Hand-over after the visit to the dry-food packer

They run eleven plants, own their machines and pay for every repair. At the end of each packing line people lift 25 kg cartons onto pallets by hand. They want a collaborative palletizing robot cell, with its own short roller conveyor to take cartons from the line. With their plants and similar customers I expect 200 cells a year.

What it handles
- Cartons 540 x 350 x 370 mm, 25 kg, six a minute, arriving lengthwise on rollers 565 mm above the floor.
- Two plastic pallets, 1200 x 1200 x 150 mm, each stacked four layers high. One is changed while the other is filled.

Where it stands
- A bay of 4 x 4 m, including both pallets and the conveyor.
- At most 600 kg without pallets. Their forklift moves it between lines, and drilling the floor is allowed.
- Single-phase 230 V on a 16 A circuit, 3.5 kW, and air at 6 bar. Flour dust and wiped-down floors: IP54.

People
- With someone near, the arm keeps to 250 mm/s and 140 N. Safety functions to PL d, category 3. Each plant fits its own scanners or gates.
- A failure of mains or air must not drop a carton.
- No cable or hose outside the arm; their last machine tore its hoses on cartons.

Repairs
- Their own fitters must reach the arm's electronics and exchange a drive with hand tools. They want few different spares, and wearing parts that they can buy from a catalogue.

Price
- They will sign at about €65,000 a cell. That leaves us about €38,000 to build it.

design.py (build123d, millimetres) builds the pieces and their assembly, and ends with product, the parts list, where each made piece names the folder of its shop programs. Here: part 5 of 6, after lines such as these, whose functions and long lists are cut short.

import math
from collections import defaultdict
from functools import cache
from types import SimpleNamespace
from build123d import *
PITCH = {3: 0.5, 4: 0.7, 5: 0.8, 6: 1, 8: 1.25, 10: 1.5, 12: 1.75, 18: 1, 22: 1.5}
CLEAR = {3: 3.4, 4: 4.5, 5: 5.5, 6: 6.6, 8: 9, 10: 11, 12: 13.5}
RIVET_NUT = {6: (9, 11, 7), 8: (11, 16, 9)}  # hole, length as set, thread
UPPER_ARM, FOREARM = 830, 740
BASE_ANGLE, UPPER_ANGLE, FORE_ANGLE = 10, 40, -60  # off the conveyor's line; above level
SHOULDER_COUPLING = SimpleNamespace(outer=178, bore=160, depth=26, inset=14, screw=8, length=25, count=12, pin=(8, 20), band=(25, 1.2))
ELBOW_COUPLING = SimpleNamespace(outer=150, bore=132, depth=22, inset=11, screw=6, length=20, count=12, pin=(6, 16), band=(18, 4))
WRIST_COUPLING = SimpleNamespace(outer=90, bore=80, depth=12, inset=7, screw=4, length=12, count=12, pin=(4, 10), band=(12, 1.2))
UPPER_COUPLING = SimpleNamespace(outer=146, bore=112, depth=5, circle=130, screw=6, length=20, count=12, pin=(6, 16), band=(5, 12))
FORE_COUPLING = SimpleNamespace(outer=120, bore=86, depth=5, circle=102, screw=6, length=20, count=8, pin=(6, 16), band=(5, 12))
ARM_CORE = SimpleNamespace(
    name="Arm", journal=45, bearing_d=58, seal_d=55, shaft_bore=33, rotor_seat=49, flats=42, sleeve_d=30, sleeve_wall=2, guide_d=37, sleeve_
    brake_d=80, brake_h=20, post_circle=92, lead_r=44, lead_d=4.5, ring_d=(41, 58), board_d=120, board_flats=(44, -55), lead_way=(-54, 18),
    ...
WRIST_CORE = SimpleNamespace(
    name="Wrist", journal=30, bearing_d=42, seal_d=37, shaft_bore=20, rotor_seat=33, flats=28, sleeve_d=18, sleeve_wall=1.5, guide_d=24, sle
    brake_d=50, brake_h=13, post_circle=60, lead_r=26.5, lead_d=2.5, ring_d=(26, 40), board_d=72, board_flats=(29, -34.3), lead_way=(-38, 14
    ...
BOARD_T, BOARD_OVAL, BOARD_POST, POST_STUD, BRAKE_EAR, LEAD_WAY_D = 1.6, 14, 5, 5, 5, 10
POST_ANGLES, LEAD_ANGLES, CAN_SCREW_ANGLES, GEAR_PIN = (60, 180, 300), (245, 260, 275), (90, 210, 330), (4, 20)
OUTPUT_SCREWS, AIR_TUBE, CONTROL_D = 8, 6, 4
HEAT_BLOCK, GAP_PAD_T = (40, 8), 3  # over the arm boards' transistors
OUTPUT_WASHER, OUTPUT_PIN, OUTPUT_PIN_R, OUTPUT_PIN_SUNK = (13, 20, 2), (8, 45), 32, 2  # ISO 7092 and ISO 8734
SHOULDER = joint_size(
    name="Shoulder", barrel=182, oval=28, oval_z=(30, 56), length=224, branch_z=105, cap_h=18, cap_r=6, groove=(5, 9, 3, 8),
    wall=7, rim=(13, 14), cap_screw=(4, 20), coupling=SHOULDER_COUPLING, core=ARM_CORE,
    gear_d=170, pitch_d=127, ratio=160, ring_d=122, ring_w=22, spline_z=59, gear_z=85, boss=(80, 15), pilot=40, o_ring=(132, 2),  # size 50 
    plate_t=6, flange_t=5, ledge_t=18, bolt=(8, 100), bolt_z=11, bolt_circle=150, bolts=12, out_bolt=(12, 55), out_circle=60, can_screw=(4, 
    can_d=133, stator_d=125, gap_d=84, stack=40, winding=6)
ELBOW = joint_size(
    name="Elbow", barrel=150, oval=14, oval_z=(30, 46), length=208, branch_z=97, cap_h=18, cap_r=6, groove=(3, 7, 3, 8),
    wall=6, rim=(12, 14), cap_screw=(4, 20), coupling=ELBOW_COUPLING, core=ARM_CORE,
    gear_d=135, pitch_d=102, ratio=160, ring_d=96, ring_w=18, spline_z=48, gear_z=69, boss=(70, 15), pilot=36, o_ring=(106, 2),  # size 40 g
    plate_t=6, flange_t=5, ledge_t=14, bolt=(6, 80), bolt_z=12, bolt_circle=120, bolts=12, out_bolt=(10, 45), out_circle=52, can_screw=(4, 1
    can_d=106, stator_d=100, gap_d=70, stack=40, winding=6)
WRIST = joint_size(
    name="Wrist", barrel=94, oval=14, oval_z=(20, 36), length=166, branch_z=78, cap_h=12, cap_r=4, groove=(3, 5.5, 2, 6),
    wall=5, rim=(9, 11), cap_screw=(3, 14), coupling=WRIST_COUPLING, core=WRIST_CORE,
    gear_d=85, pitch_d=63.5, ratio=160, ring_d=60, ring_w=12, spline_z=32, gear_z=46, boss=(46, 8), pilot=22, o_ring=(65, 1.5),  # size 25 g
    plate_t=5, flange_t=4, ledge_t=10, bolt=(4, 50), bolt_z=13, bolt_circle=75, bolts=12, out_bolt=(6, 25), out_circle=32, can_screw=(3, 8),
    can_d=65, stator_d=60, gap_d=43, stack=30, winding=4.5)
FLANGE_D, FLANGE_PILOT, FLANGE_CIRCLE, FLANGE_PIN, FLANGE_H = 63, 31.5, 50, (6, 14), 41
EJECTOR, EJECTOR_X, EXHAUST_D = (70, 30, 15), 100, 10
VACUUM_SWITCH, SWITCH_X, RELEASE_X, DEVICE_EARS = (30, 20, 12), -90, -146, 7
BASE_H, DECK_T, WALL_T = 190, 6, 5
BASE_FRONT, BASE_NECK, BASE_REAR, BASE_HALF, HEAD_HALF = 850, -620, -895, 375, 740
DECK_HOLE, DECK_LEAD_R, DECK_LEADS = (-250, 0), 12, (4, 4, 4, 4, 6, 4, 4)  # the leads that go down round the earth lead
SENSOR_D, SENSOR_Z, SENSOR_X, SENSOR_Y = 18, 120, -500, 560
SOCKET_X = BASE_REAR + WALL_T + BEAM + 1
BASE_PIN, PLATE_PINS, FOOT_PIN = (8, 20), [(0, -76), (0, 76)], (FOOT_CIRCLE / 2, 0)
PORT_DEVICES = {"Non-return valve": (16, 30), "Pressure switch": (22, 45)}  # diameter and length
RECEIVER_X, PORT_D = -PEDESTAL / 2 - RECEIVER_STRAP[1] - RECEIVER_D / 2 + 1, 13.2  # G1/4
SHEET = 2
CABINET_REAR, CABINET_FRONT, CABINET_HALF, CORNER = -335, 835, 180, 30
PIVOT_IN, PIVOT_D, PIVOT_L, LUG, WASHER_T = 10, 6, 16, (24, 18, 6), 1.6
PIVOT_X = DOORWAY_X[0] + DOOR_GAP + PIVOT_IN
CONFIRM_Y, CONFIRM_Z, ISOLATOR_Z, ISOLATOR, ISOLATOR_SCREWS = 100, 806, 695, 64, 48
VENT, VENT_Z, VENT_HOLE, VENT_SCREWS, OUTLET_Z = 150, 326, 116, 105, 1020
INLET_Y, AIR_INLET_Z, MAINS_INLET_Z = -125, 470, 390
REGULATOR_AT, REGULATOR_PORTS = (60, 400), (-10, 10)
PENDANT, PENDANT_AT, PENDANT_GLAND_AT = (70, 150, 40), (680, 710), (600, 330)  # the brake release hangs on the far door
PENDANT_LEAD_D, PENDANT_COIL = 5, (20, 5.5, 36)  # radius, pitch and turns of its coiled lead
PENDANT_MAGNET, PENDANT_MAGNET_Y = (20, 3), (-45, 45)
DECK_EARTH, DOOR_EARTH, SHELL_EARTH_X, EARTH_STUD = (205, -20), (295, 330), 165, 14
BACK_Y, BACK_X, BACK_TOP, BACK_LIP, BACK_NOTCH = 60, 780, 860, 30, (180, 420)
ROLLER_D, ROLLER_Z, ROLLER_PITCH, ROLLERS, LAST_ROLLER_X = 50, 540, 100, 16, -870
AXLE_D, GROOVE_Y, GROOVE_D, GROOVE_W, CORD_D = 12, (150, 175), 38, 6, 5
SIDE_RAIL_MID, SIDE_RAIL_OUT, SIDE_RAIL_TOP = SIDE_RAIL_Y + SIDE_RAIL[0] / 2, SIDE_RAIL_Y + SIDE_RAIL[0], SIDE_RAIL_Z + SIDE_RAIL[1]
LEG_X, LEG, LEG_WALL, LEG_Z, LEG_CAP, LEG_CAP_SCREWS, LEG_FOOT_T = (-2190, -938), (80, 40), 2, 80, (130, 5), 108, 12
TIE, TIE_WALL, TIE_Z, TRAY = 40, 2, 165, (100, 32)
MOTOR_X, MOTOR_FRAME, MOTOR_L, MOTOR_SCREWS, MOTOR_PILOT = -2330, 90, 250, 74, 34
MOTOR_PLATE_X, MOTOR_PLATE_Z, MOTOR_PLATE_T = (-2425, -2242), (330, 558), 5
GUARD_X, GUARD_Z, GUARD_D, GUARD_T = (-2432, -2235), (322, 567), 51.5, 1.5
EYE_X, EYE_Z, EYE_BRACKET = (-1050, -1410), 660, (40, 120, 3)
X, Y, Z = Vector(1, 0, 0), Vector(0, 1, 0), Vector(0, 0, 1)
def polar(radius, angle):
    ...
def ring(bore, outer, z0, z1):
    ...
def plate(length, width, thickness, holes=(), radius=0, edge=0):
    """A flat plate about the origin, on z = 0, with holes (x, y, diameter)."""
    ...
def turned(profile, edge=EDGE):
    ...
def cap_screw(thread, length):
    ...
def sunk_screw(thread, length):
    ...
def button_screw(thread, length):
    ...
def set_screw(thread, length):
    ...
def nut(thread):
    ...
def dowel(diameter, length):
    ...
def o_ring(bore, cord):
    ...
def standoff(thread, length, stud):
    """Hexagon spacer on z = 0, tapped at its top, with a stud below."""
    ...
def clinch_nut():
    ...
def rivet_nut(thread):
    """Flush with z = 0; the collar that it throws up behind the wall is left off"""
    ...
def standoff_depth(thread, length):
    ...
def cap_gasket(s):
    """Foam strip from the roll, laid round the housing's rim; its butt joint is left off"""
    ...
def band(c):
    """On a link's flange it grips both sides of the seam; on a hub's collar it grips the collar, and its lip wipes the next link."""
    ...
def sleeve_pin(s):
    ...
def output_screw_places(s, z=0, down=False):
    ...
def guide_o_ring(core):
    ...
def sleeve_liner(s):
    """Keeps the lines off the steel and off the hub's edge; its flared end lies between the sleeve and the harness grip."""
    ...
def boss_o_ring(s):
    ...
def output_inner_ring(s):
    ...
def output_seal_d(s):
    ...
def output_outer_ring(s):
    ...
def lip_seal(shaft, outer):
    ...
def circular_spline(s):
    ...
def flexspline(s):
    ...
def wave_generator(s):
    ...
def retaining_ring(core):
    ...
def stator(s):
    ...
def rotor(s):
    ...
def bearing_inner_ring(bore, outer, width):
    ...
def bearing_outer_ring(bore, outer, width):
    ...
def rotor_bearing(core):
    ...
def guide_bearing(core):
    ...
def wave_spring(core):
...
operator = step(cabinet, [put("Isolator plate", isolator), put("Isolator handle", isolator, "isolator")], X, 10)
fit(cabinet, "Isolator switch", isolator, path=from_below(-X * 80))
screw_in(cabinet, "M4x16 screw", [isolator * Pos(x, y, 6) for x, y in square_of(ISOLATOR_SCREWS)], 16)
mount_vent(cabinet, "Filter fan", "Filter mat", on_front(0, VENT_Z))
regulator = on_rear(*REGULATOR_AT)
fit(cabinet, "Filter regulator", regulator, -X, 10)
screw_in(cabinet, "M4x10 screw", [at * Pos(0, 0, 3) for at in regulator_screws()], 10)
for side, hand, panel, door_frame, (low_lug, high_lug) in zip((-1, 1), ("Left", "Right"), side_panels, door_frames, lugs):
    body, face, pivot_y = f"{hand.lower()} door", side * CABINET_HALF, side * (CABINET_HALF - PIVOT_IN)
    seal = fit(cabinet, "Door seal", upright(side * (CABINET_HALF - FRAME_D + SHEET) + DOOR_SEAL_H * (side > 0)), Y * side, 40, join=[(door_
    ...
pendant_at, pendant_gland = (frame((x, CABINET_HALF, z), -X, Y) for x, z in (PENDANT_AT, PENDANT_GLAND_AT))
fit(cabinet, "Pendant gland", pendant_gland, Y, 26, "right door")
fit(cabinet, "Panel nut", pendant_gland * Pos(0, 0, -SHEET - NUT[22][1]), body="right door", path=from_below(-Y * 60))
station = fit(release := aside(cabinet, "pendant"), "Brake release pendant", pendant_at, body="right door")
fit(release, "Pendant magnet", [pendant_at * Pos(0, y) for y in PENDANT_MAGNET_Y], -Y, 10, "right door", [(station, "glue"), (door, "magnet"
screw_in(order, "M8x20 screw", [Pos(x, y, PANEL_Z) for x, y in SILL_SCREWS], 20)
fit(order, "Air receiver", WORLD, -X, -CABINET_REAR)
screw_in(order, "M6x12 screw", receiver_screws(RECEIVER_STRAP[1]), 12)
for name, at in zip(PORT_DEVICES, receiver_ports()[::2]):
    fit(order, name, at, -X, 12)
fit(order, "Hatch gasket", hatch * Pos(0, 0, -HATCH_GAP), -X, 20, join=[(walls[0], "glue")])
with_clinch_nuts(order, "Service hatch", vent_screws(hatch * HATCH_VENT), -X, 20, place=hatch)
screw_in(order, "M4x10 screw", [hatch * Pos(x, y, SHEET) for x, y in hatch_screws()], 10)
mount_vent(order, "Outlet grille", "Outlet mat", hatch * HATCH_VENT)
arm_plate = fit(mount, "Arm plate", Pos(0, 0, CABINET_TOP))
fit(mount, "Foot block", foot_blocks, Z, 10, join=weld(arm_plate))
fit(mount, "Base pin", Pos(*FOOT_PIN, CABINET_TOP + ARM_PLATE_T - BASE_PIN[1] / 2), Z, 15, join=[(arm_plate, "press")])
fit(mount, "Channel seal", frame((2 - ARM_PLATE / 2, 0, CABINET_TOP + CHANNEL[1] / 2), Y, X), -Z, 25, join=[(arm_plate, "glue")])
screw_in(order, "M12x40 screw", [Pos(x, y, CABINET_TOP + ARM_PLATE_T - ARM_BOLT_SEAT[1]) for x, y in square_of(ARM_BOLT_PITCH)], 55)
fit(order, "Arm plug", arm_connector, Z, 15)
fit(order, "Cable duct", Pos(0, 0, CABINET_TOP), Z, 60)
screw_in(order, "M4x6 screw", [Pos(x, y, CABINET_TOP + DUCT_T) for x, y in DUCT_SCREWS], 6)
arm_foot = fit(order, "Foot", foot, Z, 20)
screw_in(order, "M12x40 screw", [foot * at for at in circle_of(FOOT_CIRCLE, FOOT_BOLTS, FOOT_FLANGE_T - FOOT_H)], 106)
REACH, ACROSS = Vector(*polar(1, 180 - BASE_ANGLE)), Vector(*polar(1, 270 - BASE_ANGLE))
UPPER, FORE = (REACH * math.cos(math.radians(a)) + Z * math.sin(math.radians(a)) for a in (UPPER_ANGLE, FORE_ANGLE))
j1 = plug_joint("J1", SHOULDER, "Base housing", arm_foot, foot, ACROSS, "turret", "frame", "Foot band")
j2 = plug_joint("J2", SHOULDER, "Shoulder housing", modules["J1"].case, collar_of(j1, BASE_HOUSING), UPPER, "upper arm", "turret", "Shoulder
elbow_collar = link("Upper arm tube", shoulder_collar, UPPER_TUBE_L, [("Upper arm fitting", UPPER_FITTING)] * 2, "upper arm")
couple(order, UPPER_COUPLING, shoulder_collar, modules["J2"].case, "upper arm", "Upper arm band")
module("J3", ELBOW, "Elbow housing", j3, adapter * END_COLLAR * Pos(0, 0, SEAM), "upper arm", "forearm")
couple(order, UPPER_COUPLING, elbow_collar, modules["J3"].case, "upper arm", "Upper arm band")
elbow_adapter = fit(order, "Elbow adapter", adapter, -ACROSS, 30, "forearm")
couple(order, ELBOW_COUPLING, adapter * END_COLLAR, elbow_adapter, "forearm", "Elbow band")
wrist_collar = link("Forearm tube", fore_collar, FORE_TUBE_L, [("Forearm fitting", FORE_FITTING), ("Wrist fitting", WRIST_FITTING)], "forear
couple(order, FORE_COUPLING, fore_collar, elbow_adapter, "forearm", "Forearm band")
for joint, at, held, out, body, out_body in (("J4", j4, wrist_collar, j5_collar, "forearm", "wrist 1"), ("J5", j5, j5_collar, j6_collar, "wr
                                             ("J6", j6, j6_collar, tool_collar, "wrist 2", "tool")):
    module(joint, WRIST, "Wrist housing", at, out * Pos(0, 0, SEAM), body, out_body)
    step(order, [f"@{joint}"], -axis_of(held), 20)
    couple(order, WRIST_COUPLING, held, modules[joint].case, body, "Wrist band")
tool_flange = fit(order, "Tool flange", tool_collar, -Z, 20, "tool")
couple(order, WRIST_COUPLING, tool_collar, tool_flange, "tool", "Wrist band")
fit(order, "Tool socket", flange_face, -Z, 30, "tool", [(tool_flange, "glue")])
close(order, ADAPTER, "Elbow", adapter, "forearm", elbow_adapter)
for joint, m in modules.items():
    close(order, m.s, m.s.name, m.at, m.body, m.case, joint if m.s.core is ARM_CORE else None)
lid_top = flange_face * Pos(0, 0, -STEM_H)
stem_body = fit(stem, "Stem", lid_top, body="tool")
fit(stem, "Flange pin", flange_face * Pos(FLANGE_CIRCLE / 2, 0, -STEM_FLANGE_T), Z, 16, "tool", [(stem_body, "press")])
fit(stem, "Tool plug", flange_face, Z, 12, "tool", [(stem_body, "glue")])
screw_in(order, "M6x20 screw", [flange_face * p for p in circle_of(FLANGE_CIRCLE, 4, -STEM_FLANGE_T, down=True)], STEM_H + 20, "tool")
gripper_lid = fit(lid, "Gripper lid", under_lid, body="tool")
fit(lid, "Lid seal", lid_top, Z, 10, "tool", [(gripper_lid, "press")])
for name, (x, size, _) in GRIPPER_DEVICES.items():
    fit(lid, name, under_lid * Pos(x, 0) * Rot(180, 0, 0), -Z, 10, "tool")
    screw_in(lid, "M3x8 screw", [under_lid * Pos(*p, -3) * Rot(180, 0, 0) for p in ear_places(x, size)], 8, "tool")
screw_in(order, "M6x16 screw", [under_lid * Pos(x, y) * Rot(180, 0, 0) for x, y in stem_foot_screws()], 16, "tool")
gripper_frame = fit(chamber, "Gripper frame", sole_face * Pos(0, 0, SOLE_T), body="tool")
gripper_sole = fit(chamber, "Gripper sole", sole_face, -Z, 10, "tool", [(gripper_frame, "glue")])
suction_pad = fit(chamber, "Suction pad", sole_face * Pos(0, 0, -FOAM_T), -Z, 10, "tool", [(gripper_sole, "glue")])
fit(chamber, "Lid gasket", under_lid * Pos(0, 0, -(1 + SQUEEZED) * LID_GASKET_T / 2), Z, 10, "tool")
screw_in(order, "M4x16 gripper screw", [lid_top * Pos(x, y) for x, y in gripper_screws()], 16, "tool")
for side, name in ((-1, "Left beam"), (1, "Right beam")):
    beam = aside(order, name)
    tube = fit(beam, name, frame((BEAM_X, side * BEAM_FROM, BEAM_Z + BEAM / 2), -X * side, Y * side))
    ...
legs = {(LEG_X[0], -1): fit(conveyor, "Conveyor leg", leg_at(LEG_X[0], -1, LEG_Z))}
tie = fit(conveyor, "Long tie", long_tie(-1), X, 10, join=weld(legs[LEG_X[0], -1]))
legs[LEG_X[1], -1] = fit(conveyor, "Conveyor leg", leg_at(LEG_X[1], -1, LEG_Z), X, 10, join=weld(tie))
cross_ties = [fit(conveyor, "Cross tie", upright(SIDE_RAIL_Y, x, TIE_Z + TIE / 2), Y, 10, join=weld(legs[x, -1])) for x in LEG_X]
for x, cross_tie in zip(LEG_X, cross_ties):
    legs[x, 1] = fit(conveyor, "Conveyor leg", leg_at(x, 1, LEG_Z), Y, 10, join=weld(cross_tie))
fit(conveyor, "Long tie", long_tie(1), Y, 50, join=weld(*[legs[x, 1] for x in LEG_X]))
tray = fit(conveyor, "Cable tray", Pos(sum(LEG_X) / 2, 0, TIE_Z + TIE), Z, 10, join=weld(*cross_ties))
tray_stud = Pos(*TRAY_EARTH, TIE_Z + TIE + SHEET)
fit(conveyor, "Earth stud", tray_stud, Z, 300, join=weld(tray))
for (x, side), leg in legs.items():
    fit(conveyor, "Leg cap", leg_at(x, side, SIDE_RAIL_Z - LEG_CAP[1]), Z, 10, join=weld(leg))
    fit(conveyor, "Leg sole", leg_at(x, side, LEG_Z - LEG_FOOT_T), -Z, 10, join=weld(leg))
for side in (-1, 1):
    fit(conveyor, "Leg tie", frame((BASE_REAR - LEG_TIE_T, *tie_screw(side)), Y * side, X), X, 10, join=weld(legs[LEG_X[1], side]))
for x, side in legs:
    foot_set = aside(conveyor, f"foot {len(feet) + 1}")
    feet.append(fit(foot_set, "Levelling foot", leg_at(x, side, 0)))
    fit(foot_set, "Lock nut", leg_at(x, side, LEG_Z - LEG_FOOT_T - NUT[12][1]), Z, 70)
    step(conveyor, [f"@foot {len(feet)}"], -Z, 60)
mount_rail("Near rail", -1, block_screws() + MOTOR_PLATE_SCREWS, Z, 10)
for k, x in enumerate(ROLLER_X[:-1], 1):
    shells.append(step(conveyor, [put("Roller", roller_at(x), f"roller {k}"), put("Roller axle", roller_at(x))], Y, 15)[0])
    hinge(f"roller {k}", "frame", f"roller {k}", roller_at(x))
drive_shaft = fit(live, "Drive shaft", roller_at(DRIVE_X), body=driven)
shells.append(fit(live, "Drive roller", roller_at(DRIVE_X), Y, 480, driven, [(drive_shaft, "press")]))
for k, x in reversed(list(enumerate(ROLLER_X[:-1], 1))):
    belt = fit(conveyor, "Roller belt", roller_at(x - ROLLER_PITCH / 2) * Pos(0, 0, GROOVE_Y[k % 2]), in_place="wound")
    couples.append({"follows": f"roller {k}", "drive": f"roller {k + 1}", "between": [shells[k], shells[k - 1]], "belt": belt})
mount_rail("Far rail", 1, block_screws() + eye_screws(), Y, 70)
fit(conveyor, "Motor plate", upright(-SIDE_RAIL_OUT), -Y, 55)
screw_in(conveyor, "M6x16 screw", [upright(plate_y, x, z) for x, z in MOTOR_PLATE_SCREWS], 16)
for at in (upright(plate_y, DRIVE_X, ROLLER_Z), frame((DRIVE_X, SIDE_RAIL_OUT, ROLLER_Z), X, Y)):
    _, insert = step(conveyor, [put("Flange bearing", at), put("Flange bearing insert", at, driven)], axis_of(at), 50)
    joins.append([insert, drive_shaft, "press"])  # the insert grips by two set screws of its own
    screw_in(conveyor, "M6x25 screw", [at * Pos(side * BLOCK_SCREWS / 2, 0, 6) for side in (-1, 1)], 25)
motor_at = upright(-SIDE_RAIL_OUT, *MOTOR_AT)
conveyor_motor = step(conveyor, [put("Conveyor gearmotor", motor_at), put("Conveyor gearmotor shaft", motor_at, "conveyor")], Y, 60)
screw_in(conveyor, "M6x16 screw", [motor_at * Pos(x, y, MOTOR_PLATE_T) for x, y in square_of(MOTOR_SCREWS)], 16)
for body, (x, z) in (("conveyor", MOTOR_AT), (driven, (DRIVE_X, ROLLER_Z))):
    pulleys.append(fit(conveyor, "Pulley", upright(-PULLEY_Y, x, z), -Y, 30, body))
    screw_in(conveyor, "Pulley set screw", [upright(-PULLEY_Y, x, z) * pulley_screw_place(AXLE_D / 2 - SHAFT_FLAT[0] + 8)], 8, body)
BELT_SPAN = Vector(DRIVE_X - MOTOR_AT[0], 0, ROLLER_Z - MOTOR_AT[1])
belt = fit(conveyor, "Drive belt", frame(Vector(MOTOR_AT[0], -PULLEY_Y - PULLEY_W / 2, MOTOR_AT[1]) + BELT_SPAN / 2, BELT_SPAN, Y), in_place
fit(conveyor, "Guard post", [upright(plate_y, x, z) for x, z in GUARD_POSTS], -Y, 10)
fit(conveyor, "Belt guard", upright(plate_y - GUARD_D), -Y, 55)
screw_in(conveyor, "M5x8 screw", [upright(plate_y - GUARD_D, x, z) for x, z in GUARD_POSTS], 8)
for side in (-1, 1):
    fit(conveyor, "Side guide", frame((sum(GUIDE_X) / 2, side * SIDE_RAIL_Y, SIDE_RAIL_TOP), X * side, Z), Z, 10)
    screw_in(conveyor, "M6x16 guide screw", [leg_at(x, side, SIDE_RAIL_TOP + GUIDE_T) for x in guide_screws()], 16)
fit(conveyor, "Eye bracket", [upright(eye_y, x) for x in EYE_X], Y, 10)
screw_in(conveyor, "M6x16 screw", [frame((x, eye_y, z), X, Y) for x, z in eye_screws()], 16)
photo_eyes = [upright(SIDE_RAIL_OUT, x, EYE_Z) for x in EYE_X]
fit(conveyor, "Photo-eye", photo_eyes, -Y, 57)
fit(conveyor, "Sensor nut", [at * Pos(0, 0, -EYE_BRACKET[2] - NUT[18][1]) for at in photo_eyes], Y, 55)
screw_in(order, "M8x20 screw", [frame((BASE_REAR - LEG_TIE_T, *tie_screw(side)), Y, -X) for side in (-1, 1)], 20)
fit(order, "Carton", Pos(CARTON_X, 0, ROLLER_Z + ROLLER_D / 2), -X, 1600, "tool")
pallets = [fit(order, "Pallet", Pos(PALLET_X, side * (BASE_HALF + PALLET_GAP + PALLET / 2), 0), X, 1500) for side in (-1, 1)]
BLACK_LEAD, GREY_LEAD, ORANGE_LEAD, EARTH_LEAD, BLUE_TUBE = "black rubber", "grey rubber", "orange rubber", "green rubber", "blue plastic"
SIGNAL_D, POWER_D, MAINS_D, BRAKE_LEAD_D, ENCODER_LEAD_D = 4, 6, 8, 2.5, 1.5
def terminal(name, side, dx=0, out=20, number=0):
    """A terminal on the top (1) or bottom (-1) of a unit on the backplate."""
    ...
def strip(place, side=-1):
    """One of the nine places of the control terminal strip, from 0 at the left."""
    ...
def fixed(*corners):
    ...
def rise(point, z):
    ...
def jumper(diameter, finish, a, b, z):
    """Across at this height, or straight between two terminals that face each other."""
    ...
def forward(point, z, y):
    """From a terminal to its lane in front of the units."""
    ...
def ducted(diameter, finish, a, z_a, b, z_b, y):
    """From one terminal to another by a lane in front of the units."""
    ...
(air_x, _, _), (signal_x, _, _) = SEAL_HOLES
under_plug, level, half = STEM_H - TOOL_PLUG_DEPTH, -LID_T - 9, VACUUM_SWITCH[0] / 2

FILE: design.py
cable(AIR_TUBE, BLUE_TUBE, ("tool", lid_top, [(air_x, 0, under_plug), (air_x, 0, level - 6), (EJECTOR_X - EJECTOR[0] / 2, 0, level - 2)]))
cable(SIGNAL_D, GREY_LEAD, ("tool", lid_top, [(signal_x, 0, under_plug), (signal_x, 0, level), (SWITCH_X + half, 0, level)]))
cable(SIGNAL_D, GREY_LEAD, ("tool", lid_top, [(SWITCH_X - half, 0, level), (RELEASE_X + half, 0, level)]))

# ---- Air in the cabinet
port_in, port_out = (regulator * Pos(x, 0) for x in REGULATOR_PORTS)
fill, draw, sense = receiver_ports()
AIR_LANE = -134
before_fill, before_draw, before_sense = spot(fill, z=60), spot(draw, z=35), spot(sense, z=62)
cable(8, BLUE_TUBE, fixed(spot(air_inlet, z=40), spot(air_inlet, z=-60), spot(port_in, z=-60), port_in.position))
cable(8, BLUE_TUBE, fixed(port_out.position, spot(port_out, z=CABINET_REAR - before_fill.X), before_fill, spot(fill, z=PORT_DEVICES["Non-return valve"][1])))
cable(8, BLUE_TUBE, fixed(draw.position, before_draw, before_draw + Y * AIR_LANE, *forward(terminal("Vacuum valve", -1, 0, 15), 684, AIR_LANE)[::-1]))
cable(SIGNAL_D, GREY_LEAD, fixed(spot(sense, z=PORT_DEVICES["Pressure switch"][1]), before_sense, before_sense + Y * (AIR_LANE - 8),
                                 *forward(terminal("IO module", 1, -30, 42), 695, AIR_LANE - 8)[::-1]))

# ---- Power: 230 V, the bus, earth and the control wiring each have terminals of their own
mains_in, switch_x = terminal("Mains terminal box", -1, 18, 36), CABINET_FRONT - SHEET - 50
cable(MAINS_D, BLACK_LEAD, fixed(spot(mains_inlet, z=75), (mains_in[0], INLET_Y, MAINS_INLET_Z), *forward(mains_in, 660, INLET_Y)[::-1]))
for start, z, y, pole in ((terminal("Mains terminal box", -1, 2, 36), ISOLATOR_Z - 15, -20, -1), (terminal("Breaker", 1), 650, -90, 1)):
    end = (switch_x, -20, ISOLATOR_Z + 15 * pole)
    cable(POWER_D, BLACK_LEAD, fixed(*forward(start, z, y), *[(switch_x - 80, y, z), (switch_x - 30, *end[1:])] * (pole > 0), end))
safety = lambda side, column, row: terminal("Safety controller", side, 15 * column, 10 + 16 * row)
for diameter, finish, a, b, z in (
        (POWER_D, BLACK_LEAD, terminal("Breaker", -1, 8, 40), terminal("Contactor", -1, 0, 40), 490),
        (POWER_D, BLACK_LEAD, terminal("Contactor", 1, 0, 40), terminal("Contactor", 1, 0, 40, 1), 625),
        (POWER_D, BLACK_LEAD, terminal("Contactor", -1, 0, 50, 1), terminal("Drive supply", 1, 120, 50), 470),
        (POWER_D, BLACK_LEAD, terminal("Breaker", -1, -8, 30), terminal("Branch breaker", -1, 0, 30), 480),
        (SIGNAL_D, BLACK_LEAD, terminal("Branch breaker", 1, 0, 30), terminal("Control supply", 1, -15, 30), 640),
        (POWER_D, BLACK_LEAD, terminal("Contactor", -1, 14, 40, 1), terminal("Branch breaker", -1, 0, 40, 1), 474),
        (SIGNAL_D, BLACK_LEAD, terminal("Branch breaker", 1, 0, 44, 1), terminal("IO module", 1, 30, 44), 626),
        # The bus
        (POWER_D, ORANGE_LEAD, terminal("Drive supply", 1, -20, 40), terminal("Bus breaker", -1, 0, 40), 460),
        (POWER_D, ORANGE_LEAD, terminal("Bus breaker", 1, 0, 40), terminal("Bus contactor", 1, 0, 40), 625),
        (POWER_D, ORANGE_LEAD, terminal("Bus contactor", -1, 0, 40), terminal("Bus contactor", -1, 0, 40, 1), 500),
        (POWER_D, ORANGE_LEAD, terminal("Bus contactor", 1, 0, 28, 1), terminal("Bus terminals", 1, -10, 28), 640),
        (POWER_D, BLACK_LEAD, terminal("Drive supply", 1, -98, 20), terminal("Bus terminals", -1, 2, 20), None),
        (POWER_D, ORANGE_LEAD, terminal("Bus terminals", 1, 2, 28), terminal("Shunt regulator", -1, 20, 28), 660),
        (SIGNAL_D, ORANGE_LEAD, terminal("Bus terminals", 1, 12, 38), terminal("Voltage monitor", -1, -5, 38), 672),
        # GATE
        (SIGNAL_D, ORANGE_LEAD, terminal("Drive supply", 1, -40, 52), terminal("Gate breaker", -1, 0, 44), 470),
        (SIGNAL_D, ORANGE_LEAD, terminal("Gate breaker", 1, 0, 44), safety(1, -1, 4), 640),
        (SIGNAL_D, ORANGE_LEAD, safety(1, -1, 1), strip(1), None),
        (SIGNAL_D, ORANGE_LEAD, strip(1, 1), terminal("Voltage monitor", 1, 5, 14, 1), 806),
        # BRAKE, through both monitors; and past them for the pendant
        (SIGNAL_D, GREY_LEAD, safety(1, -1, 0), terminal("Voltage monitor", -1, 5, 14), 690),
        (SIGNAL_D, GREY_LEAD, terminal("Voltage monitor", 1, -6, 28), terminal("Voltage monitor", 1, -4, 28, 1), 806),
        (SIGNAL_D, GREY_LEAD, terminal("Voltage monitor", 1, 5, 42, 1), strip(2, 1), 814),
        (SIGNAL_D, GREY_LEAD, safety(1, 0, 1), strip(3), None),
        # The contactors' coils and mirror contacts
        (SIGNAL_D, GREY_LEAD, safety(-1, -1, 0), terminal("Bus contactor", -1, 16, 8), 494),
        (SIGNAL_D, GREY_LEAD, safety(-1, 0, 0), terminal("Bus contactor", -1, 16, 8, 1), 488),
        (SIGNAL_D, GREY_LEAD, safety(-1, 0, 1), terminal("Contactor", -1, 14, 16), 488),
        (SIGNAL_D, GREY_LEAD, safety(-1, -1, 1), terminal("Contactor", -1, 14, 20, 1), 494),
        # 24 V, CAN and signals
        (SIGNAL_D, GREY_LEAD, terminal("Control supply", 1, 0, 50), terminal("Backup supply", -1, 50, 50), 684),
        (SIGNAL_D, GREY_LEAD, terminal("Backup supply", 1, 30, 36), strip(4, 1), 832),
        (SIGNAL_D, GREY_LEAD, terminal("Backup supply", -1, 10, 58), safety(1, -1, 3), 662),
        (SIGNAL_D, GREY_LEAD, terminal("Backup supply", -1, -10, 5), terminal("IO module", 1, -46, 7), 646),
        (SIGNAL_D, GREY_LEAD, safety(1, 1, 1), strip(4), None),
        (SIGNAL_D, GREY_LEAD, safety(-1, 0, 2), terminal("IO module", -1, -44, 42), 490),
        (SIGNAL_D, GREY_LEAD, terminal("Controller", 1, 68, 10), terminal("IO module", -1, 44, 10), None),
        (SIGNAL_D, GREY_LEAD, terminal("IO module", 1, -38, 26), strip(6), None),
        (SIGNAL_D, GREY_LEAD, terminal("IO module", 1, -46, 18), terminal("Vacuum valve", -1, 20, 18), 668)):
    jumper(diameter, finish, a, b, z)
for k, place in enumerate((5, 7)):
    ducted(SIGNAL_D, GREY_LEAD, strip(place), 704, terminal("Controller", 1, 20 * k - 28, 54), 430, -60)
cable(SIGNAL_D, GREY_LEAD, fixed(spot(on_front(0, VENT_Z), z=-32), spot(on_front(0, VENT_Z), z=-50), (CABINET_FRONT - 50, 0, 465),
                                 rise(terminal("Control supply", -1, 25, 70), 465), terminal("Control supply", -1, 25, 70)))

# ---- Earth
ducted(SIGNAL_D, EARTH_LEAD, terminal("Mains terminal box", -1, -16, 36), 672, terminal("Earth terminals", 1, 0, 28), 625, -76)
for k, (body, stud) in enumerate(earth_studs):
    start, off = terminal("Earth terminals", -1, 8 * (k // 2) - 8, 30 - 14 * (k % 2)), spot(stud, z=EARTH_STUD + 30)
    lane = [rise(start, 480 - 10 * k), (DECK_EARTH[0] + 25, start[1] - 40, 480 - 10 * k)]
    if off.Y > BACK_Y:
        lane += [(BACK_NOTCH[0] - 15, y, BACK_NOTCH[1] - 40) for y in (20, BACK_Y + 30)]
    cable(SIGNAL_D, EARTH_LEAD, fixed(start, *lane), (body, WORLD, [tuple(off), tuple(spot(stud, z=EARTH_STUD))]))

# ---- Controls: each leaves its contact block straight, then drops to its input
select, start_button, pause_button, reset_button, stop_button = desk_buttons()
for k, at in enumerate((select, start_button, pause_button, reset_button, *confirm_buttons, *lamps, stop_button)):
    end = safety(1, 1, 3) if at is stop_button else terminal("IO module", 1, 6 * k - 22, 32)
    behind_it, over, lane = spot(at, z=-62), BACK_TOP + 10, -26
    cable(SIGNAL_D, GREY_LEAD, fixed(spot(at, z=-40), behind_it, rise(tuple(behind_it), over), (end[0], lane, over), *forward(end, 636, lane)[::-1]))
for k, at in enumerate(safety_sockets()):
    behind_it, lane, z = spot(at, z=-48 + 5 * k), -110 + 6 * k, 624 + 5 * k
    cable(SIGNAL_D, GREY_LEAD, fixed(spot(at, z=-24), behind_it, (behind_it.X, lane, 500), (RECEIVER_X, lane, z), *forward(safety(1, *((1, 4), (0, 4), (0, 3))[k]), z, lane)[::-1]))
# The pendant's lead: coiled outside the door, and with a loop across its hinge
coil_r, coil_pitch, coil_turns = PENDANT_COIL
coil_top = pendant_at * Pos(0, -PENDANT[1] / 2, coil_r + PENDANT_LEAD_D) * Rot(90, 0, 0)
coil = [(*polar(coil_r * 2 / math.sqrt(3), 60 * k), 50 + coil_pitch * k / 6) for k in range(6 * coil_turns)]
cable(PENDANT_LEAD_D, BLACK_LEAD, ("right door", coil_top, [(0, 0, 0), (0, 0, 16), (*polar(coil_r * 2 / math.sqrt(3), -60), 42), *coil, (*coil[0][:2], coil[-1][2] + 16)]),
      ("right door", pendant_gland, [(0, 40, 105), (0, 0, 105), (0, 0, -55), (PENDANT_GLAND_AT[0] - DOOR_EARTH[0] - 40, 0, -55)]),
      fixed((PIVOT_X, 115, 240), *[(BACK_NOTCH[0] - 12, y, BACK_NOTCH[1] - 60) for y in (BACK_Y + 40, -84)], (BACK_NOTCH[0] - 12, -84, 494), *forward(safety(-1, 0, 4), 494, -84)[::-1]))
end = terminal("Controller", 1, -50, 50)
cable(POWER_D, GREY_LEAD, fixed(spot(screen, z=-36), spot(screen, z=-70), (end[0], -105, 900), *forward(end, 445, -105)[::-1]))

# ---- Down through the deck to the pallet sensors and the conveyor
TRAY_Z = TIE_Z + TIE + SHEET + 4


def below_deck(k, start, *corners):
    x, y = (a + b for a, b in zip(DECK_HOLE, deck_leads()[k]))
    z, lane = 490 - 8 * k, -144 + 6 * k
    return fixed(*forward(start, z, lane), (x, lane, z), (x, y, z - 60), (x, y, SENSOR_Z), *corners)


field = lambda k: terminal("IO module", -1, 12 * k - 30, 30)
for k, at in enumerate(pallet_sensors):
    tail, side = spot(at, z=-55), math.copysign(1, at.position.Y)
    way = [(tail.X - 40, side * 60, SENSOR_Z)] * (abs(tail.Y) > BASE_HALF)
    cable(SIGNAL_D, GREY_LEAD, below_deck(k, field(k), *way, spot(at, z=-95), tail))
to_tray = lambda y: [(SOCKET_X + 60, y, SENSOR_Z), (BASE_REAR - 12, y, SENSOR_Z), (BASE_REAR - 12, y, TRAY_Z)]
motor_back = spot(motor_at, z=-MOTOR_L)
cable(POWER_D, BLACK_LEAD, below_deck(4, field(4), *to_tray(-6), (LEG_X[0] - 60, -6, TRAY_Z), (motor_back.X, motor_back.Y + 30, TRAY_Z + 60), motor_back + Y * 30, motor_back))
stud_top, leg_side = spot(tray_stud, z=EARTH_STUD), LEG_X[1] - LEG[0] / 2 - 6
cable(SIGNAL_D, EARTH_LEAD, below_deck(7, terminal("Earth terminals", -1, 8, 30), *to_tray(0)[:2], (BASE_REAR - 12, 0, stud_top.Z + 25), stud_top + Z * 25, stud_top))
for k, at in enumerate(photo_eyes):
    x, y, tail = leg_side - 5 * k, 6 + 5 * k, spot(at, z=-55)
    cable(SIGNAL_D, GREY_LEAD, below_deck(5 + k, field(5 + k), *to_tray(y), (x, y, TRAY_Z), (x, y, TRAY_Z + 40), (x, SIDE_RAIL_OUT + 6, TRAY_Z + 40),
                                          (x, SIDE_RAIL_OUT + 6, SIDE_RAIL_TOP), rise(tuple(tail + Y * 16), EYE_Z - 40), tail + Y * 16, tail))

def copies(name, piece):
    return [at * piece for at in places[name]]


if __name__ == "__main__":
    assembly = Compound(children=[
        *copies("Deck", make_deck()),  # Deck
        *copies("Bolt pad", make_bolt_pad()),  # Bolt pad
        *copies("Side wall", make_side_wall()),  # Side wall
        *copies("Rib", make_rib()),  # Rib
        *copies("Front wall", make_front_wall()),  # Front wall
        *copies("Socket wall", make_socket_wall()),  # Socket wall
        *copies("Stop wall", make_stop_wall()),  # Stop wall
        *copies("End wall", make_end_wall()),  # End wall
        *copies("Sensor plate", make_sensor_plate()),  # Sensor plate
        *copies("Rear wall", make_rear_wall()),  # Rear wall
        *copies("Anchor bracket", make_anchor_bracket()),  # Anchor bracket
        *copies("Curb end", make_curb_end()),  # Curb end
        *copies("Curb bar", make_curb_bar()),  # Curb bar
        *copies("Nut plate", make_nut_plate()),  # Nut plate
        *copies("Left beam", make_left_beam()),  # Left beam
        *copies("Right beam", make_right_beam()),  # Right beam
        *copies("Pallet stop", make_pallet_stop()),  # Pallet stop
        *copies("Beam shoe", make_beam_shoe()),  # Beam shoe
        *copies("Beam post", make_beam_post()),  # Beam post
        *copies("Beam leg", make_beam_leg()),  # Beam leg
        *copies("Pedestal sole", make_pedestal_sole()),  # Pedestal sole
        *copies("Pedestal tube", make_pedestal_tube()),  # Pedestal tube
        *copies("Gusset", make_gusset()),  # Gusset
        *copies("Pedestal head", make_pedestal_head()),  # Pedestal head
        *copies("Sill", make_sill()),  # Sill
        *copies("Pivot lug", make_pivot_lug()),  # Pivot lug
        *copies("Rear cover", make_rear_cover()),  # Rear cover
        *copies("Service hatch", make_service_hatch()),  # Service hatch
        *copies("Hatch gasket", hatch_gasket()),  # Hatch gasket
        *copies("Middle panel", make_middle_panel()),  # Middle panel
        *copies("Seam strip", make_seam_strip()),  # Seam strip
        *copies("Side panel", make_side_panel()),  # Side panel
        *copies("Front panel", make_front_panel()),  # Front panel
        *copies("Roof", make_roof()),  # Roof
        *copies("Left door", make_left_door()),  # Left door
        *copies("Right door", make_right_door()),  # Right door
        *copies("Left door frame", make_left_door_frame()),  # Left door frame
        *copies("Right door frame", make_right_door_frame()),  # Right door frame
        *copies("Backplate", make_backplate()),  # Backplate
        *copies("Cable duct", make_cable_duct()),  # Cable duct
        *copies("Arm plate", make_arm_plate()),  # Arm plate
        *copies("Foot block", make_foot_block()),  # Foot block
        *copies("Foot", make_foot()),  # Foot
        *copies("Base housing", make_base_housing()),  # Base housing
        *copies("Shoulder housing", make_shoulder_housing()),  # Shoulder housing
        *copies("Elbow housing", make_elbow_housing()),  # Elbow housing
        *copies("Elbow adapter", make_elbow_adapter()),  # Elbow adapter
        *copies("Wrist housing", make_wrist_housing()),  # Wrist housing
        *copies("Shoulder cap", make_shoulder_cap()),  # Shoulder cap
        *copies("Shoulder cap gasket", cap_gasket(SHOULDER)),  # Shoulder cap gasket
        *copies("Shoulder hub", make_shoulder_hub()),  # Shoulder hub
        *copies("Shoulder cable sleeve", make_shoulder_cable_sleeve()),  # Shoulder cable sleeve
        *copies("Shoulder sleeve pin", dowel(*sleeve_pin(SHOULDER))),  # Shoulder sleeve pin
        *copies("Shoulder sleeve liner", sleeve_liner(SHOULDER)),  # Shoulder sleeve liner
        *copies("Shoulder harness grip", harness_grip(SHOULDER)),  # Shoulder harness grip
        *copies("Shoulder bearing plate", make_shoulder_bearing_plate()),  # Shoulder bearing plate
        *copies("Shoulder motor can", make_shoulder_motor_can()),  # Shoulder motor can
        *copies("Shoulder rotor shaft", make_shoulder_rotor_shaft()),  # Shoulder rotor shaft
        *copies("Shoulder stator", stator(SHOULDER)),  # Shoulder stator
        *copies("Shoulder rotor", rotor(SHOULDER)),  # Shoulder rotor
        *copies("Shoulder circular spline", circular_spline(SHOULDER)),  # Shoulder circular spline
        *copies("Shoulder flexspline", flexspline(SHOULDER)),  # Shoulder flexspline
        *copies("Shoulder wave generator", wave_generator(SHOULDER)),  # Shoulder wave generator
        *copies("Shoulder output bearing outer ring", output_outer_ring(SHOULDER)),  # Shoulder output bearing outer ring
        *copies("Shoulder output bearing inner ring", output_inner_ring(SHOULDER)),  # Shoulder output bearing inner ring
        *copies("Shoulder output seal", lip_seal(SHOULDER.ring_d, output_seal_d(SHOULDER))),  # Shoulder output seal
        *copies("Shoulder gear O-ring", o_ring(*SHOULDER.o_ring)),  # Shoulder gear O-ring
        *copies("Shoulder boss O-ring", o_ring(*boss_o_ring(SHOULDER))),  # Shoulder boss O-ring
        *copies("Shoulder gear screw", cap_screw(*SHOULDER.bolt)),  # Shoulder gear screw
        *copies("Shoulder output screw", cap_screw(*SHOULDER.out_bolt)),  # Shoulder output screw
        *copies("Output washer", turned(ring(*OUTPUT_WASHER[:2], 0, OUTPUT_WASHER[2]), 0)),  # Output washer
        *copies("Output pin", dowel(*OUTPUT_PIN)),  # Output pin
        *copies("Shoulder brake", brake_body(ARM_CORE)),  # Shoulder brake
        *copies("Shoulder brake disc", brake_disc(ARM_CORE)),  # Shoulder brake disc
        *copies("Elbow cap", make_elbow_cap()),  # Elbow cap
        *copies("Elbow cap gasket", cap_gasket(ELBOW)),  # Elbow cap gasket
        *copies("Elbow hub", make_elbow_hub()),  # Elbow hub
        *copies("Elbow cable sleeve", make_elbow_cable_sleeve()),  # Elbow cable sleeve
        *copies("Elbow sleeve pin", dowel(*sleeve_pin(ELBOW))),  # Elbow sleeve pin
        *copies("Elbow sleeve liner", sleeve_liner(ELBOW)),  # Elbow sleeve liner
        *copies("Elbow harness grip", harness_grip(ELBOW)),  # Elbow harness grip
        *copies("Elbow bearing plate", make_elbow_bearing_plate()),  # Elbow bearing plate
        *copies("Elbow motor can", make_elbow_motor_can()),  # Elbow motor can
        *copies("Elbow rotor shaft", make_elbow_rotor_shaft()),  # Elbow rotor shaft
        *copies("Elbow stator", stator(ELBOW)),  # Elbow stator
        *copies("Elbow rotor", rotor(ELBOW)),  # Elbow rotor
        *copies("Elbow circular spline", circular_spline(ELBOW)),  # Elbow circular spline
        *copies("Elbow flexspline", flexspline(ELBOW)),  # Elbow flexspline
        *copies("Elbow wave generator", wave_generator(ELBOW)),  # Elbow wave generator
        *copies("Elbow output bearing outer ring", output_outer_ring(ELBOW)),  # Elbow output bearing outer ring
        *copies("Elbow output bearing inner ring", output_inner_ring(ELBOW)),  # Elbow output bearing inner ring
        *copies("Elbow output seal", lip_seal(ELBOW.ring_d, output_seal_d(ELBOW))),  # Elbow output seal
        *copies("Elbow gear O-ring", o_ring(*ELBOW.o_ring)),  # Elbow gear O-ring
        *copies("Elbow boss O-ring", o_ring(*boss_o_ring(ELBOW))),  # Elbow boss O-ring
        *copies("Elbow gear screw", cap_screw(*ELBOW.bolt)),  # Elbow gear screw
        *copies("Elbow output screw", cap_screw(*ELBOW.out_bolt)),  # Elbow output screw
        *copies("Elbow brake", brake_body(ARM_CORE)),  # Elbow brake
        *copies("Elbow brake disc", brake_disc(ARM_CORE)),  # Elbow brake disc
        *copies("Wrist cap", make_wrist_cap()),  # Wrist cap
        *copies("Wrist cap gasket", cap_gasket(WRIST)),  # Wrist cap gasket
        *copies("Wrist hub", make_wrist_hub()),  # Wrist hub
        *copies("Wrist cable sleeve", make_wrist_cable_sleeve()),  # Wrist cable sleeve
        *copies("Wrist sleeve pin", dowel(*sleeve_pin(WRIST))),  # Wrist sleeve pin
        *copies("Wrist sleeve liner", sleeve_liner(WRIST)),  # Wrist sleeve liner
        *copies("Wrist harness grip", harness_grip(WRIST)),  # Wrist harness grip
        *copies("Wrist bearing plate", make_wrist_bearing_plate()),  # Wrist bearing plate
        *copies("Wrist motor can", make_wrist_motor_can()),  # Wrist motor can
        *copies("Wrist rotor shaft", make_wrist_rotor_shaft()),  # Wrist rotor shaft
        *copies("Wrist stator", stator(WRIST)),  # Wrist stator
        *copies("Wrist rotor", rotor(WRIST)),  # Wrist rotor
        *copies("Wrist circular spline", circular_spline(WRIST)),  # Wrist circular spline
        *copies("Wrist flexspline", flexspline(WRIST)),  # Wrist flexspline
        *copies("Wrist wave generator", wave_generator(WRIST)),  # Wrist wave generator
        *copies("Wrist output bearing outer ring", output_outer_ring(WRIST)),  # Wrist output bearing outer ring
        *copies("Wrist output bearing inner ring", output_inner_ring(WRIST)),  # Wrist output bearing inner ring
        *copies("Wrist output seal", lip_seal(WRIST.ring_d, output_seal_d(WRIST))),  # Wrist output seal
        *copies("Wrist gear O-ring", o_ring(*WRIST.o_ring)),  # Wrist gear O-ring
        *copies("Wrist boss O-ring", o_ring(*boss_o_ring(WRIST))),  # Wrist boss O-ring
        *copies("Wrist gear screw", cap_screw(*WRIST.bolt)),  # Wrist gear screw
        *copies("Wrist output screw", cap_screw(*WRIST.out_bolt)),  # Wrist output screw
        *copies("Wrist brake", brake_body(WRIST_CORE)),  # Wrist brake
        *copies("Wrist brake disc", brake_disc(WRIST_CORE)),  # Wrist brake disc
        *copies("Arm driver board", make_arm_driver_board()),  # Arm driver board
        *copies("Arm retainer", make_arm_retainer()),  # Arm retainer
        *copies("Arm harness carrier", make_arm_harness_carrier()),  # Arm harness carrier
        *copies("Arm rotor bearing inner ring", bearing_inner_ring(*rotor_bearing(ARM_CORE))),  # Arm rotor bearing inner ring
        *copies("Arm rotor bearing outer ring", bearing_outer_ring(*rotor_bearing(ARM_CORE))),  # Arm rotor bearing outer ring
        *copies("Arm guide bearing inner ring", bearing_inner_ring(*guide_bearing(ARM_CORE))),  # Arm guide bearing inner ring
        *copies("Arm guide bearing outer ring", bearing_outer_ring(*guide_bearing(ARM_CORE))),  # Arm guide bearing outer ring
        *copies("Arm guide O-ring", o_ring(*guide_o_ring(ARM_CORE))),  # Arm guide O-ring
        *copies("Arm wave spring", wave_spring(ARM_CORE)),  # Arm wave spring
        *copies("Arm retaining ring", retaining_ring(ARM_CORE)),  # Arm retaining ring
        *copies("Arm shaft seal", lip_seal(ARM_CORE.journal, ARM_CORE.seal_d)),  # Arm shaft seal
        *copies("Arm sleeve seal", lip_seal(ARM_CORE.sleeve_d, ARM_CORE.guide_d)),  # Arm sleeve seal
        *copies("Arm sleeve O-ring", o_ring(ARM_CORE.sleeve_d, ARM_CORE.sleeve_cord)),  # Arm sleeve O-ring
        *copies("Arm encoder", encoder_reader(ARM_CORE)),  # Arm encoder
        *copies("Arm motor encoder ring", motor_ring(ARM_CORE)),  # Arm motor encoder ring
        *copies("Arm output encoder ring", output_ring(ARM_CORE)),  # Arm output encoder ring
        *copies("Arm brake post", standoff(3, ARM_CORE.brake_h, BRAKE_EAR + POST_STUD)),  # Arm brake post
        *copies("Wrist driver board", make_wrist_driver_board()),  # Wrist driver board
        *copies("Wrist retainer", make_wrist_retainer()),  # Wrist retainer
        *copies("Wrist harness carrier", make_wrist_harness_carrier()),  # Wrist harness carrier
        *copies("Wrist rotor bearing inner ring", bearing_inner_ring(*rotor_bearing(WRIST_CORE))),  # Wrist rotor bearing inner ring
        *copies("Wrist rotor bearing outer ring", bearing_outer_ring(*rotor_bearing(WRIST_CORE))),  # Wrist rotor bearing outer ring
        *copies("Wrist guide bearing inner ring", bearing_inner_ring(*guide_bearing(WRIST_CORE))),  # Wrist guide bearing inner ring
        *copies("Wrist guide bearing outer ring", bearing_outer_ring(*guide_bearing(WRIST_CORE))),  # Wrist guide bearing outer ring
        *copies("Wrist guide O-ring", o_ring(*guide_o_ring(WRIST_CORE))),  # Wrist guide O-ring
        *copies("Wrist wave spring", wave_spring(WRIST_CORE)),  # Wrist wave spring
        *copies("Wrist retaining ring", retaining_ring(WRIST_CORE)),  # Wrist retaining ring
        *copies("Wrist shaft seal", lip_seal(WRIST_CORE.journal, WRIST_CORE.seal_d)),  # Wrist shaft seal
        *copies("Wrist sleeve seal", lip_seal(WRIST_CORE.sleeve_d, WRIST_CORE.guide_d)),  # Wrist sleeve seal
        *copies("Wrist sleeve O-ring", o_ring(WRIST_CORE.sleeve_d, WRIST_CORE.sleeve_cord)),  # Wrist sleeve O-ring
        *copies("Wrist encoder", encoder_reader(WRIST_CORE)),  # Wrist encoder
        *copies("Wrist motor encoder ring", motor_ring(WRIST_CORE)),  # Wrist motor encoder ring
        *copies("Wrist output encoder ring", output_ring(WRIST_CORE)),  # Wrist output encoder ring
        *copies("Wrist brake post", standoff(3, WRIST_CORE.brake_h, BRAKE_EAR + POST_STUD)),  # Wrist brake post
        *copies("Heat block", make_heat_block()),  # Heat block
        *copies("Gap pad", plate(*HEAT_BLOCK, GAP_PAD_T)),  # Gap pad
        *copies("Board post", standoff(3, BOARD_POST, POST_STUD + 1)),  # Board post
        *copies("Guard post", standoff(5, GUARD_D - GUARD_T, MOTOR_PLATE_T)),  # Guard post
        *copies("Upper arm tube", make_upper_arm_tube()),  # Upper arm tube
        *copies("Forearm tube", make_forearm_tube()),  # Forearm tube
        *copies("Upper arm fitting", make_upper_arm_fitting()),  # Upper arm fitting
        *copies("Forearm fitting", make_forearm_fitting()),  # Forearm fitting
        *copies("Wrist fitting", make_wrist_fitting()),  # Wrist fitting
        *copies("Foot band", band(SHOULDER_COUPLING)),  # Foot band
        *copies("Shoulder band", band(SHOULDER_COUPLING)),  # Shoulder band
        *copies("Upper arm band", band(UPPER_COUPLING)),  # Upper arm band
        *copies("Elbow band", band(ELBOW_COUPLING)),  # Elbow band
        *copies("Forearm band", band(FORE_COUPLING)),  # Forearm band
        *copies("Wrist band", band(WRIST_COUPLING)),  # Wrist band
        *copies("Tool flange", make_tool_flange()),  # Tool flange
        *copies("Slip ring", slip_ring()),  # Slip ring
        *copies("Slip ring spindle", slip_ring_spindle()),  # Slip ring spindle
        *copies("Tool socket", tool_socket()),  # Tool socket
        *copies("Tool plug", tool_plug()),  # Tool plug
        *copies("Stem", make_stem()),  # Stem
        *copies("Gripper lid", make_gripper_lid()),  # Gripper lid
        *copies("Lid gasket", make_lid_gasket()),  # Lid gasket
        *copies("Gripper frame", make_gripper_frame()),  # Gripper frame
        *copies("Gripper sole", make_gripper_sole()),  # Gripper sole
        *copies("Suction pad", make_suction_pad()),  # Suction pad
        *copies("Vacuum ejector", eared_device(EJECTOR, CLEAR[3])),  # Vacuum ejector
        *copies("Vacuum switch", eared_device(VACUUM_SWITCH, CLEAR[3])),  # Vacuum switch
        *copies("Release valve", eared_device(VACUUM_SWITCH, CLEAR[3])),  # Release valve
        *copies("Conveyor leg", make_conveyor_leg()),  # Conveyor leg
        *copies("Long tie", make_long_tie()),  # Long tie
        *copies("Cross tie", make_cross_tie()),  # Cross tie
        *copies("Leg cap", make_leg_cap()),  # Leg cap
        *copies("Leg sole", make_leg_sole()),  # Leg sole
        *copies("Leg tie", make_leg_tie()),  # Leg tie
        *copies("Near rail", make_near_rail()),  # Near rail
        *copies("Far rail", make_far_rail()),  # Far rail
        *copies("Motor plate", make_motor_plate()),  # Motor plate
        *copies("Eye bracket", make_eye_bracket()),  # Eye bracket
        *copies("Cable tray", make_cable_tray()),  # Cable tray

        *copies("Belt guard", make_belt_guard()),  # Belt guard
        *copies("Side guide", make_side_guide()),  # Side guide
        *copies("Drive shaft", make_drive_shaft()),  # Drive shaft
        *copies("Pulley", pulley()),  # Pulley
        *copies("Rail plug", rail_plug()),  # Rail plug
        *copies("Roller", roller_shell()),  # Roller
        *copies("Roller axle", roller_axle()),  # Roller axle
        *copies("Drive roller", drive_roller_shell()),  # Drive roller
        *copies("Roller belt", round_belt(ROLLER_PITCH, GROOVE_D, CORD_D)),  # Roller belt
        *copies("Drive belt", toothed_belt(BELT_SPAN.length)),  # Drive belt
        *copies("Flange bearing", bearing_block()),  # Flange bearing
        *copies("Flange bearing insert", bearing_insert()),  # Flange bearing insert
        *copies("Conveyor gearmotor", gearmotor()),  # Conveyor gearmotor
        *copies("Conveyor gearmotor shaft", gearmotor_shaft()),  # Conveyor gearmotor shaft
        *copies("Levelling foot", levelling_foot()),  # Levelling foot
        *copies("Lock nut", nut(12)),  # Lock nut
        *copies("Pallet sensor", pallet_sensor()),  # Pallet sensor
        *copies("Photo-eye", pallet_sensor()),  # Photo-eye
        *copies("Sensor nut", nut(18)),  # Sensor nut
        *copies("Panel nut", nut(22)),  # Panel nut
        *copies("Push button", panel_device(BUTTON)),  # Push button
        *copies("Mode selector", selector()),  # Mode selector
        *copies("Brake release pendant", pendant()),  # Brake release pendant
        *copies("Pendant magnet", turned(ring(0, PENDANT_MAGNET[0], 0, PENDANT_MAGNET[1]), 0)),  # Pendant magnet
        *copies("Pendant gland", inlet(PENDANT_LEAD_D + 1)),  # Pendant gland
        *copies("Safety socket", panel_device(SAFETY_SOCKET, 24)),  # Safety socket
        *copies("Emergency stop button", panel_device(STOP_BUTTON)),  # Emergency stop button
        *copies("Status lamp", panel_device(LAMP_BASE)),  # Status lamp
        *copies("Status lamp dome", turned(LAMP_DOME, 0)),  # Status lamp dome
        *copies("Air inlet", inlet(8)),  # Air inlet
        *copies("Mains gland", inlet(9)),  # Mains gland
        *copies("Arm socket", arm_socket()),  # Arm socket
        *copies("Arm plug", arm_plug()),  # Arm plug
        *copies("Latch housing", latch_housing()),  # Latch housing
        *copies("Latch spindle", latch_spindle()),  # Latch spindle
        *copies("Latch cam", latch_cam()),  # Latch cam
        *copies("Door seal", door_seal()),  # Door seal
        *copies("Head seal", head_seal()),  # Head seal
        *copies("Touchscreen", touchscreen()),  # Touchscreen
        *copies("Isolator plate", isolator_plate()),  # Isolator plate
        *copies("Isolator handle", isolator_handle()),  # Isolator handle
        *copies("Isolator switch", isolator_switch()),  # Isolator switch
        *copies("Filter fan", vent(True)),  # Filter fan
        *copies("Filter mat", filter_mat()),  # Filter mat
        *copies("Outlet grille", vent(False)),  # Outlet grille
        *copies("Outlet mat", filter_mat()),  # Outlet mat
        *copies("Filter regulator", filter_regulator()),  # Filter regulator
        *copies("Air receiver", air_receiver()),  # Air receiver
        *copies("Non-return valve", port_device(*PORT_DEVICES["Non-return valve"])),  # Non-return valve
        *copies("Pressure switch", port_device(*PORT_DEVICES["Pressure switch"])),  # Pressure switch
        *copies("Drive supply", backplate_unit("Drive supply")),  # Drive supply
        *copies("Controller", backplate_unit("Controller")),  # Controller
        *copies("Bus contactor", backplate_unit("Bus contactor")),  # Bus contactor
        *copies("Backup supply", backplate_unit("Backup supply")),  # Backup supply
        *copies("Shunt regulator", backplate_unit("Shunt regulator")),  # Shunt regulator
        *copies("Vacuum valve", backplate_unit("Vacuum valve")),  # Vacuum valve
        *copies("Mains terminal box", backplate_unit("Mains terminal box")),  # Mains terminal box
        *copies("DIN rail", din_rail("DIN rail")),  # DIN rail
        *copies("Upper DIN rail", din_rail("Upper DIN rail")),  # Upper DIN rail
        *copies("Bus terminals", rail_unit("Bus terminals")),  # Bus terminals
        *copies("Earth terminals", rail_unit("Earth terminals")),  # Earth terminals
        *copies("Voltage monitor", rail_unit("Voltage monitor")),  # Voltage monitor
        *copies("Terminal strip", rail_unit("Terminal strip")),  # Terminal strip
        *copies("Breaker", rail_unit("Breaker")),  # Breaker
        *copies("Branch breaker", rail_unit("Branch breaker")),  # Branch breaker
        *copies("Bus breaker", rail_unit("Bus breaker")),  # Bus breaker
        *copies("Gate breaker", rail_unit("Gate breaker")),  # Gate breaker
        *copies("Contactor", rail_unit("Contactor")),  # Contactor
        *copies("Control supply", rail_unit("Control supply")),  # Control supply
        *copies("Safety controller", rail_unit("Safety controller")),  # Safety controller
        *copies("IO module", rail_unit("IO module")),  # IO module
        *copies("Pivot pin", dowel(PIVOT_D, PIVOT_L)),  # Pivot pin
        *copies("Flange pin", dowel(*FLANGE_PIN)),  # Flange pin
        *copies("Base pin", dowel(*BASE_PIN)),  # Base pin
        *copies("Gear pin", dowel(*GEAR_PIN)),  # Gear pin
        *copies("8x20 coupling pin", dowel(*SHOULDER_COUPLING.pin)),  # 8x20 coupling pin
        *copies("6x16 coupling pin", dowel(*ELBOW_COUPLING.pin)),  # 6x16 coupling pin
        *copies("4x10 coupling pin", dowel(*WRIST_COUPLING.pin)),  # 4x10 coupling pin
        *copies("Pivot washer", turned(ring(6.4, 12, 0, WASHER_T), 0)),  # Pivot washer
        *copies("M3x5 screw", cap_screw(3, 5)),  # M3x5 screw
        *copies("M3x8 screw", cap_screw(3, 8)),  # M3x8 screw
        *copies("M6x12 screw", cap_screw(6, 12)),  # M6x12 screw
        *copies("M6x16 screw", cap_screw(6, 16)),  # M6x16 screw
        *copies("M6x20 screw", cap_screw(6, 20)),  # M6x20 screw
        *copies("M6x25 screw", cap_screw(6, 25)),  # M6x25 screw
        *copies("Link screw", cap_screw(UPPER_COUPLING.screw, UPPER_COUPLING.length)),  # Link screw
        *copies("M10x20 screw", cap_screw(10, 20)),  # M10x20 screw
        *copies("M12x40 screw", cap_screw(12, 40)),  # M12x40 screw
        *copies("M12x45 screw", cap_screw(12, 45)),  # M12x45 screw
        *copies("M4x20 cap screw", cap_screw(4, 20)),  # M4x20 cap screw
        *copies("M3x14 cap screw", cap_screw(3, 14)),  # M3x14 cap screw
        *copies("Earth stud", earth_stud()),  # Earth stud
        *copies("Clinch nut", clinch_nut()),  # Clinch nut
        *copies("M6 rivet nut", rivet_nut(6)),  # M6 rivet nut
        *copies("M8 rivet nut", rivet_nut(8)),  # M8 rivet nut
        *copies("Cable entry", cable_entry()),  # Cable entry
        *copies("Wall grommet", grommet(WALL_T)),  # Wall grommet
        *copies("Lid seal", lid_seal()),  # Lid seal
        *copies("Channel seal", channel_seal()),  # Channel seal
        *copies("Anchor bracket screw", cap_screw(8, 25)),  # Anchor bracket screw
        *copies("M4x6 screw", button_screw(4, 6)),  # M4x6 screw
        *copies("Retainer screw", button_screw(3, 6)),  # Retainer screw
        *copies("M4x10 screw", button_screw(4, 10)),  # M4x10 screw
        *copies("M4x16 screw", button_screw(4, 16)),  # M4x16 screw
        *copies("M5x8 screw", button_screw(5, 8)),  # M5x8 screw
        *copies("M6x10 screw", button_screw(6, 10)),  # M6x10 screw
        *copies("M6x16 guide screw", button_screw(6, 16)),  # M6x16 guide screw
        *copies("M8x20 screw", button_screw(8, 20)),  # M8x20 screw
        *copies("M8x25 coupling screw", sunk_screw(8, 25)),  # M8x25 coupling screw
        *copies("M6x20 coupling screw", sunk_screw(6, 20)),  # M6x20 coupling screw
        *copies("M4x12 coupling screw", sunk_screw(4, 12)),  # M4x12 coupling screw
        *copies("M4x10 tube screw", sunk_screw(4, 10)),  # M4x10 tube screw
        *copies("M4x10 can screw", sunk_screw(4, 10)),  # M4x10 can screw
        *copies("M3x8 can screw", sunk_screw(3, 8)),  # M3x8 can screw
        *copies("M4x16 gripper screw", sunk_screw(4, 16)),  # M4x16 gripper screw
        *copies("Pulley set screw", set_screw(5, 8)),  # Pulley set screw
        *copies("Carton", carton()),  # Carton
        *copies("Pallet", pallet()),  # Pallet
    ])

    S235, DC01, STEEL = "mild steel S235", "steel DC01", "steel C45"
    AL6061, AL7075, AL5052, A356 = "aluminium 6061-T6", "aluminium 7075-T6", "aluminium 5052-H32", "aluminium A356"
    PA6, NBR = "PA6", "rubber NBR"
    BLACK, WHITE, GREEN, SILVER = "#2b2c29 paint", "#ecece7 paint", "#a6e696 paint", "#dcdcd8 paint"
    ANODISED = "aluminium"
    RUBBER, SILVER_RUBBER, RED = "black rubber", "#dcdcd8 rubber", "#d81e1e plastic"

    def male(d, start, length):
        return {"male": True, "d": d, "pitch": PITCH[d], "from": list(start), "to": [start[0], start[1], start[2] + length]}

    def female(d, start, length):
        return {**male(d, start, length), "male": False}

    def radial(d, outside, inside):
        return [{"male": False, "d": d, "pitch": PITCH[d], "from": list(outside.position), "to": list(inside.position)}]

    def port_thread(at, outside):
        return {"male": outside, "d": PORT_D, "pitch": 1.337, "from": list(at.position), "to": list(spot(at, z=-9 if outside else -12))}

    def rivet_thread(d):
        _, length, threaded = RIVET_NUT[d]
        return [female(d, (0, 0, threaded - length), -threaded)]

    def standoff_threads(thread, length, stud):
        return [male(thread, (0, 0, 0), -stud), female(thread, (0, 0, length), -standoff_depth(thread, length))]

    def flexspline_threads(s):
        return [female(s.out_bolt[0], tuple(at.position), s.boss[1]) for at in output_screw_places(s, s.ring_w)]

    def tool_at(turn_by, out, up, spin=0, lean=0):
        """Joint values that swing the arm round and move the upright tool out and up from the pick point."""
        wrist = UPPER * UPPER_ARM + FORE * FOREARM
        u, z = wrist.dot(REACH) + out, wrist.Z + up
        bend = math.acos((u * u + z * z - UPPER_ARM ** 2 - FOREARM ** 2) / (2 * UPPER_ARM * FOREARM))
        rise = math.atan2(z, u) + math.atan2(FOREARM * math.sin(bend), UPPER_ARM + FOREARM * math.cos(bend))
        shoulder, elbow = UPPER_ANGLE - math.degrees(rise), math.degrees(bend) - UPPER_ANGLE + FORE_ANGLE
        return {"J1": turn_by, "J2": round(shoulder, 1), "J3": round(elbow, 1), "J4": round(shoulder + elbow, 1), "J5": lean, "J6": spin}

    def seats(*features):
        """Close sizes of round faces, each as diameter, z and band."""
        return {"general": "ISO 2768-mK", "features": [{"at": [0, d / 2, z], "size": band} for d, z, band in features]}

    def lengths(datum, *faces):
        """Close places of flat faces, each as diameter, z and band, from the face that the piece seats on."""
        return {"datums": [[-datum[0] / 2, 0, datum[1]]], "features": [{"at": [-d / 2, 0, z], "place": band} for d, z, band in faces]}
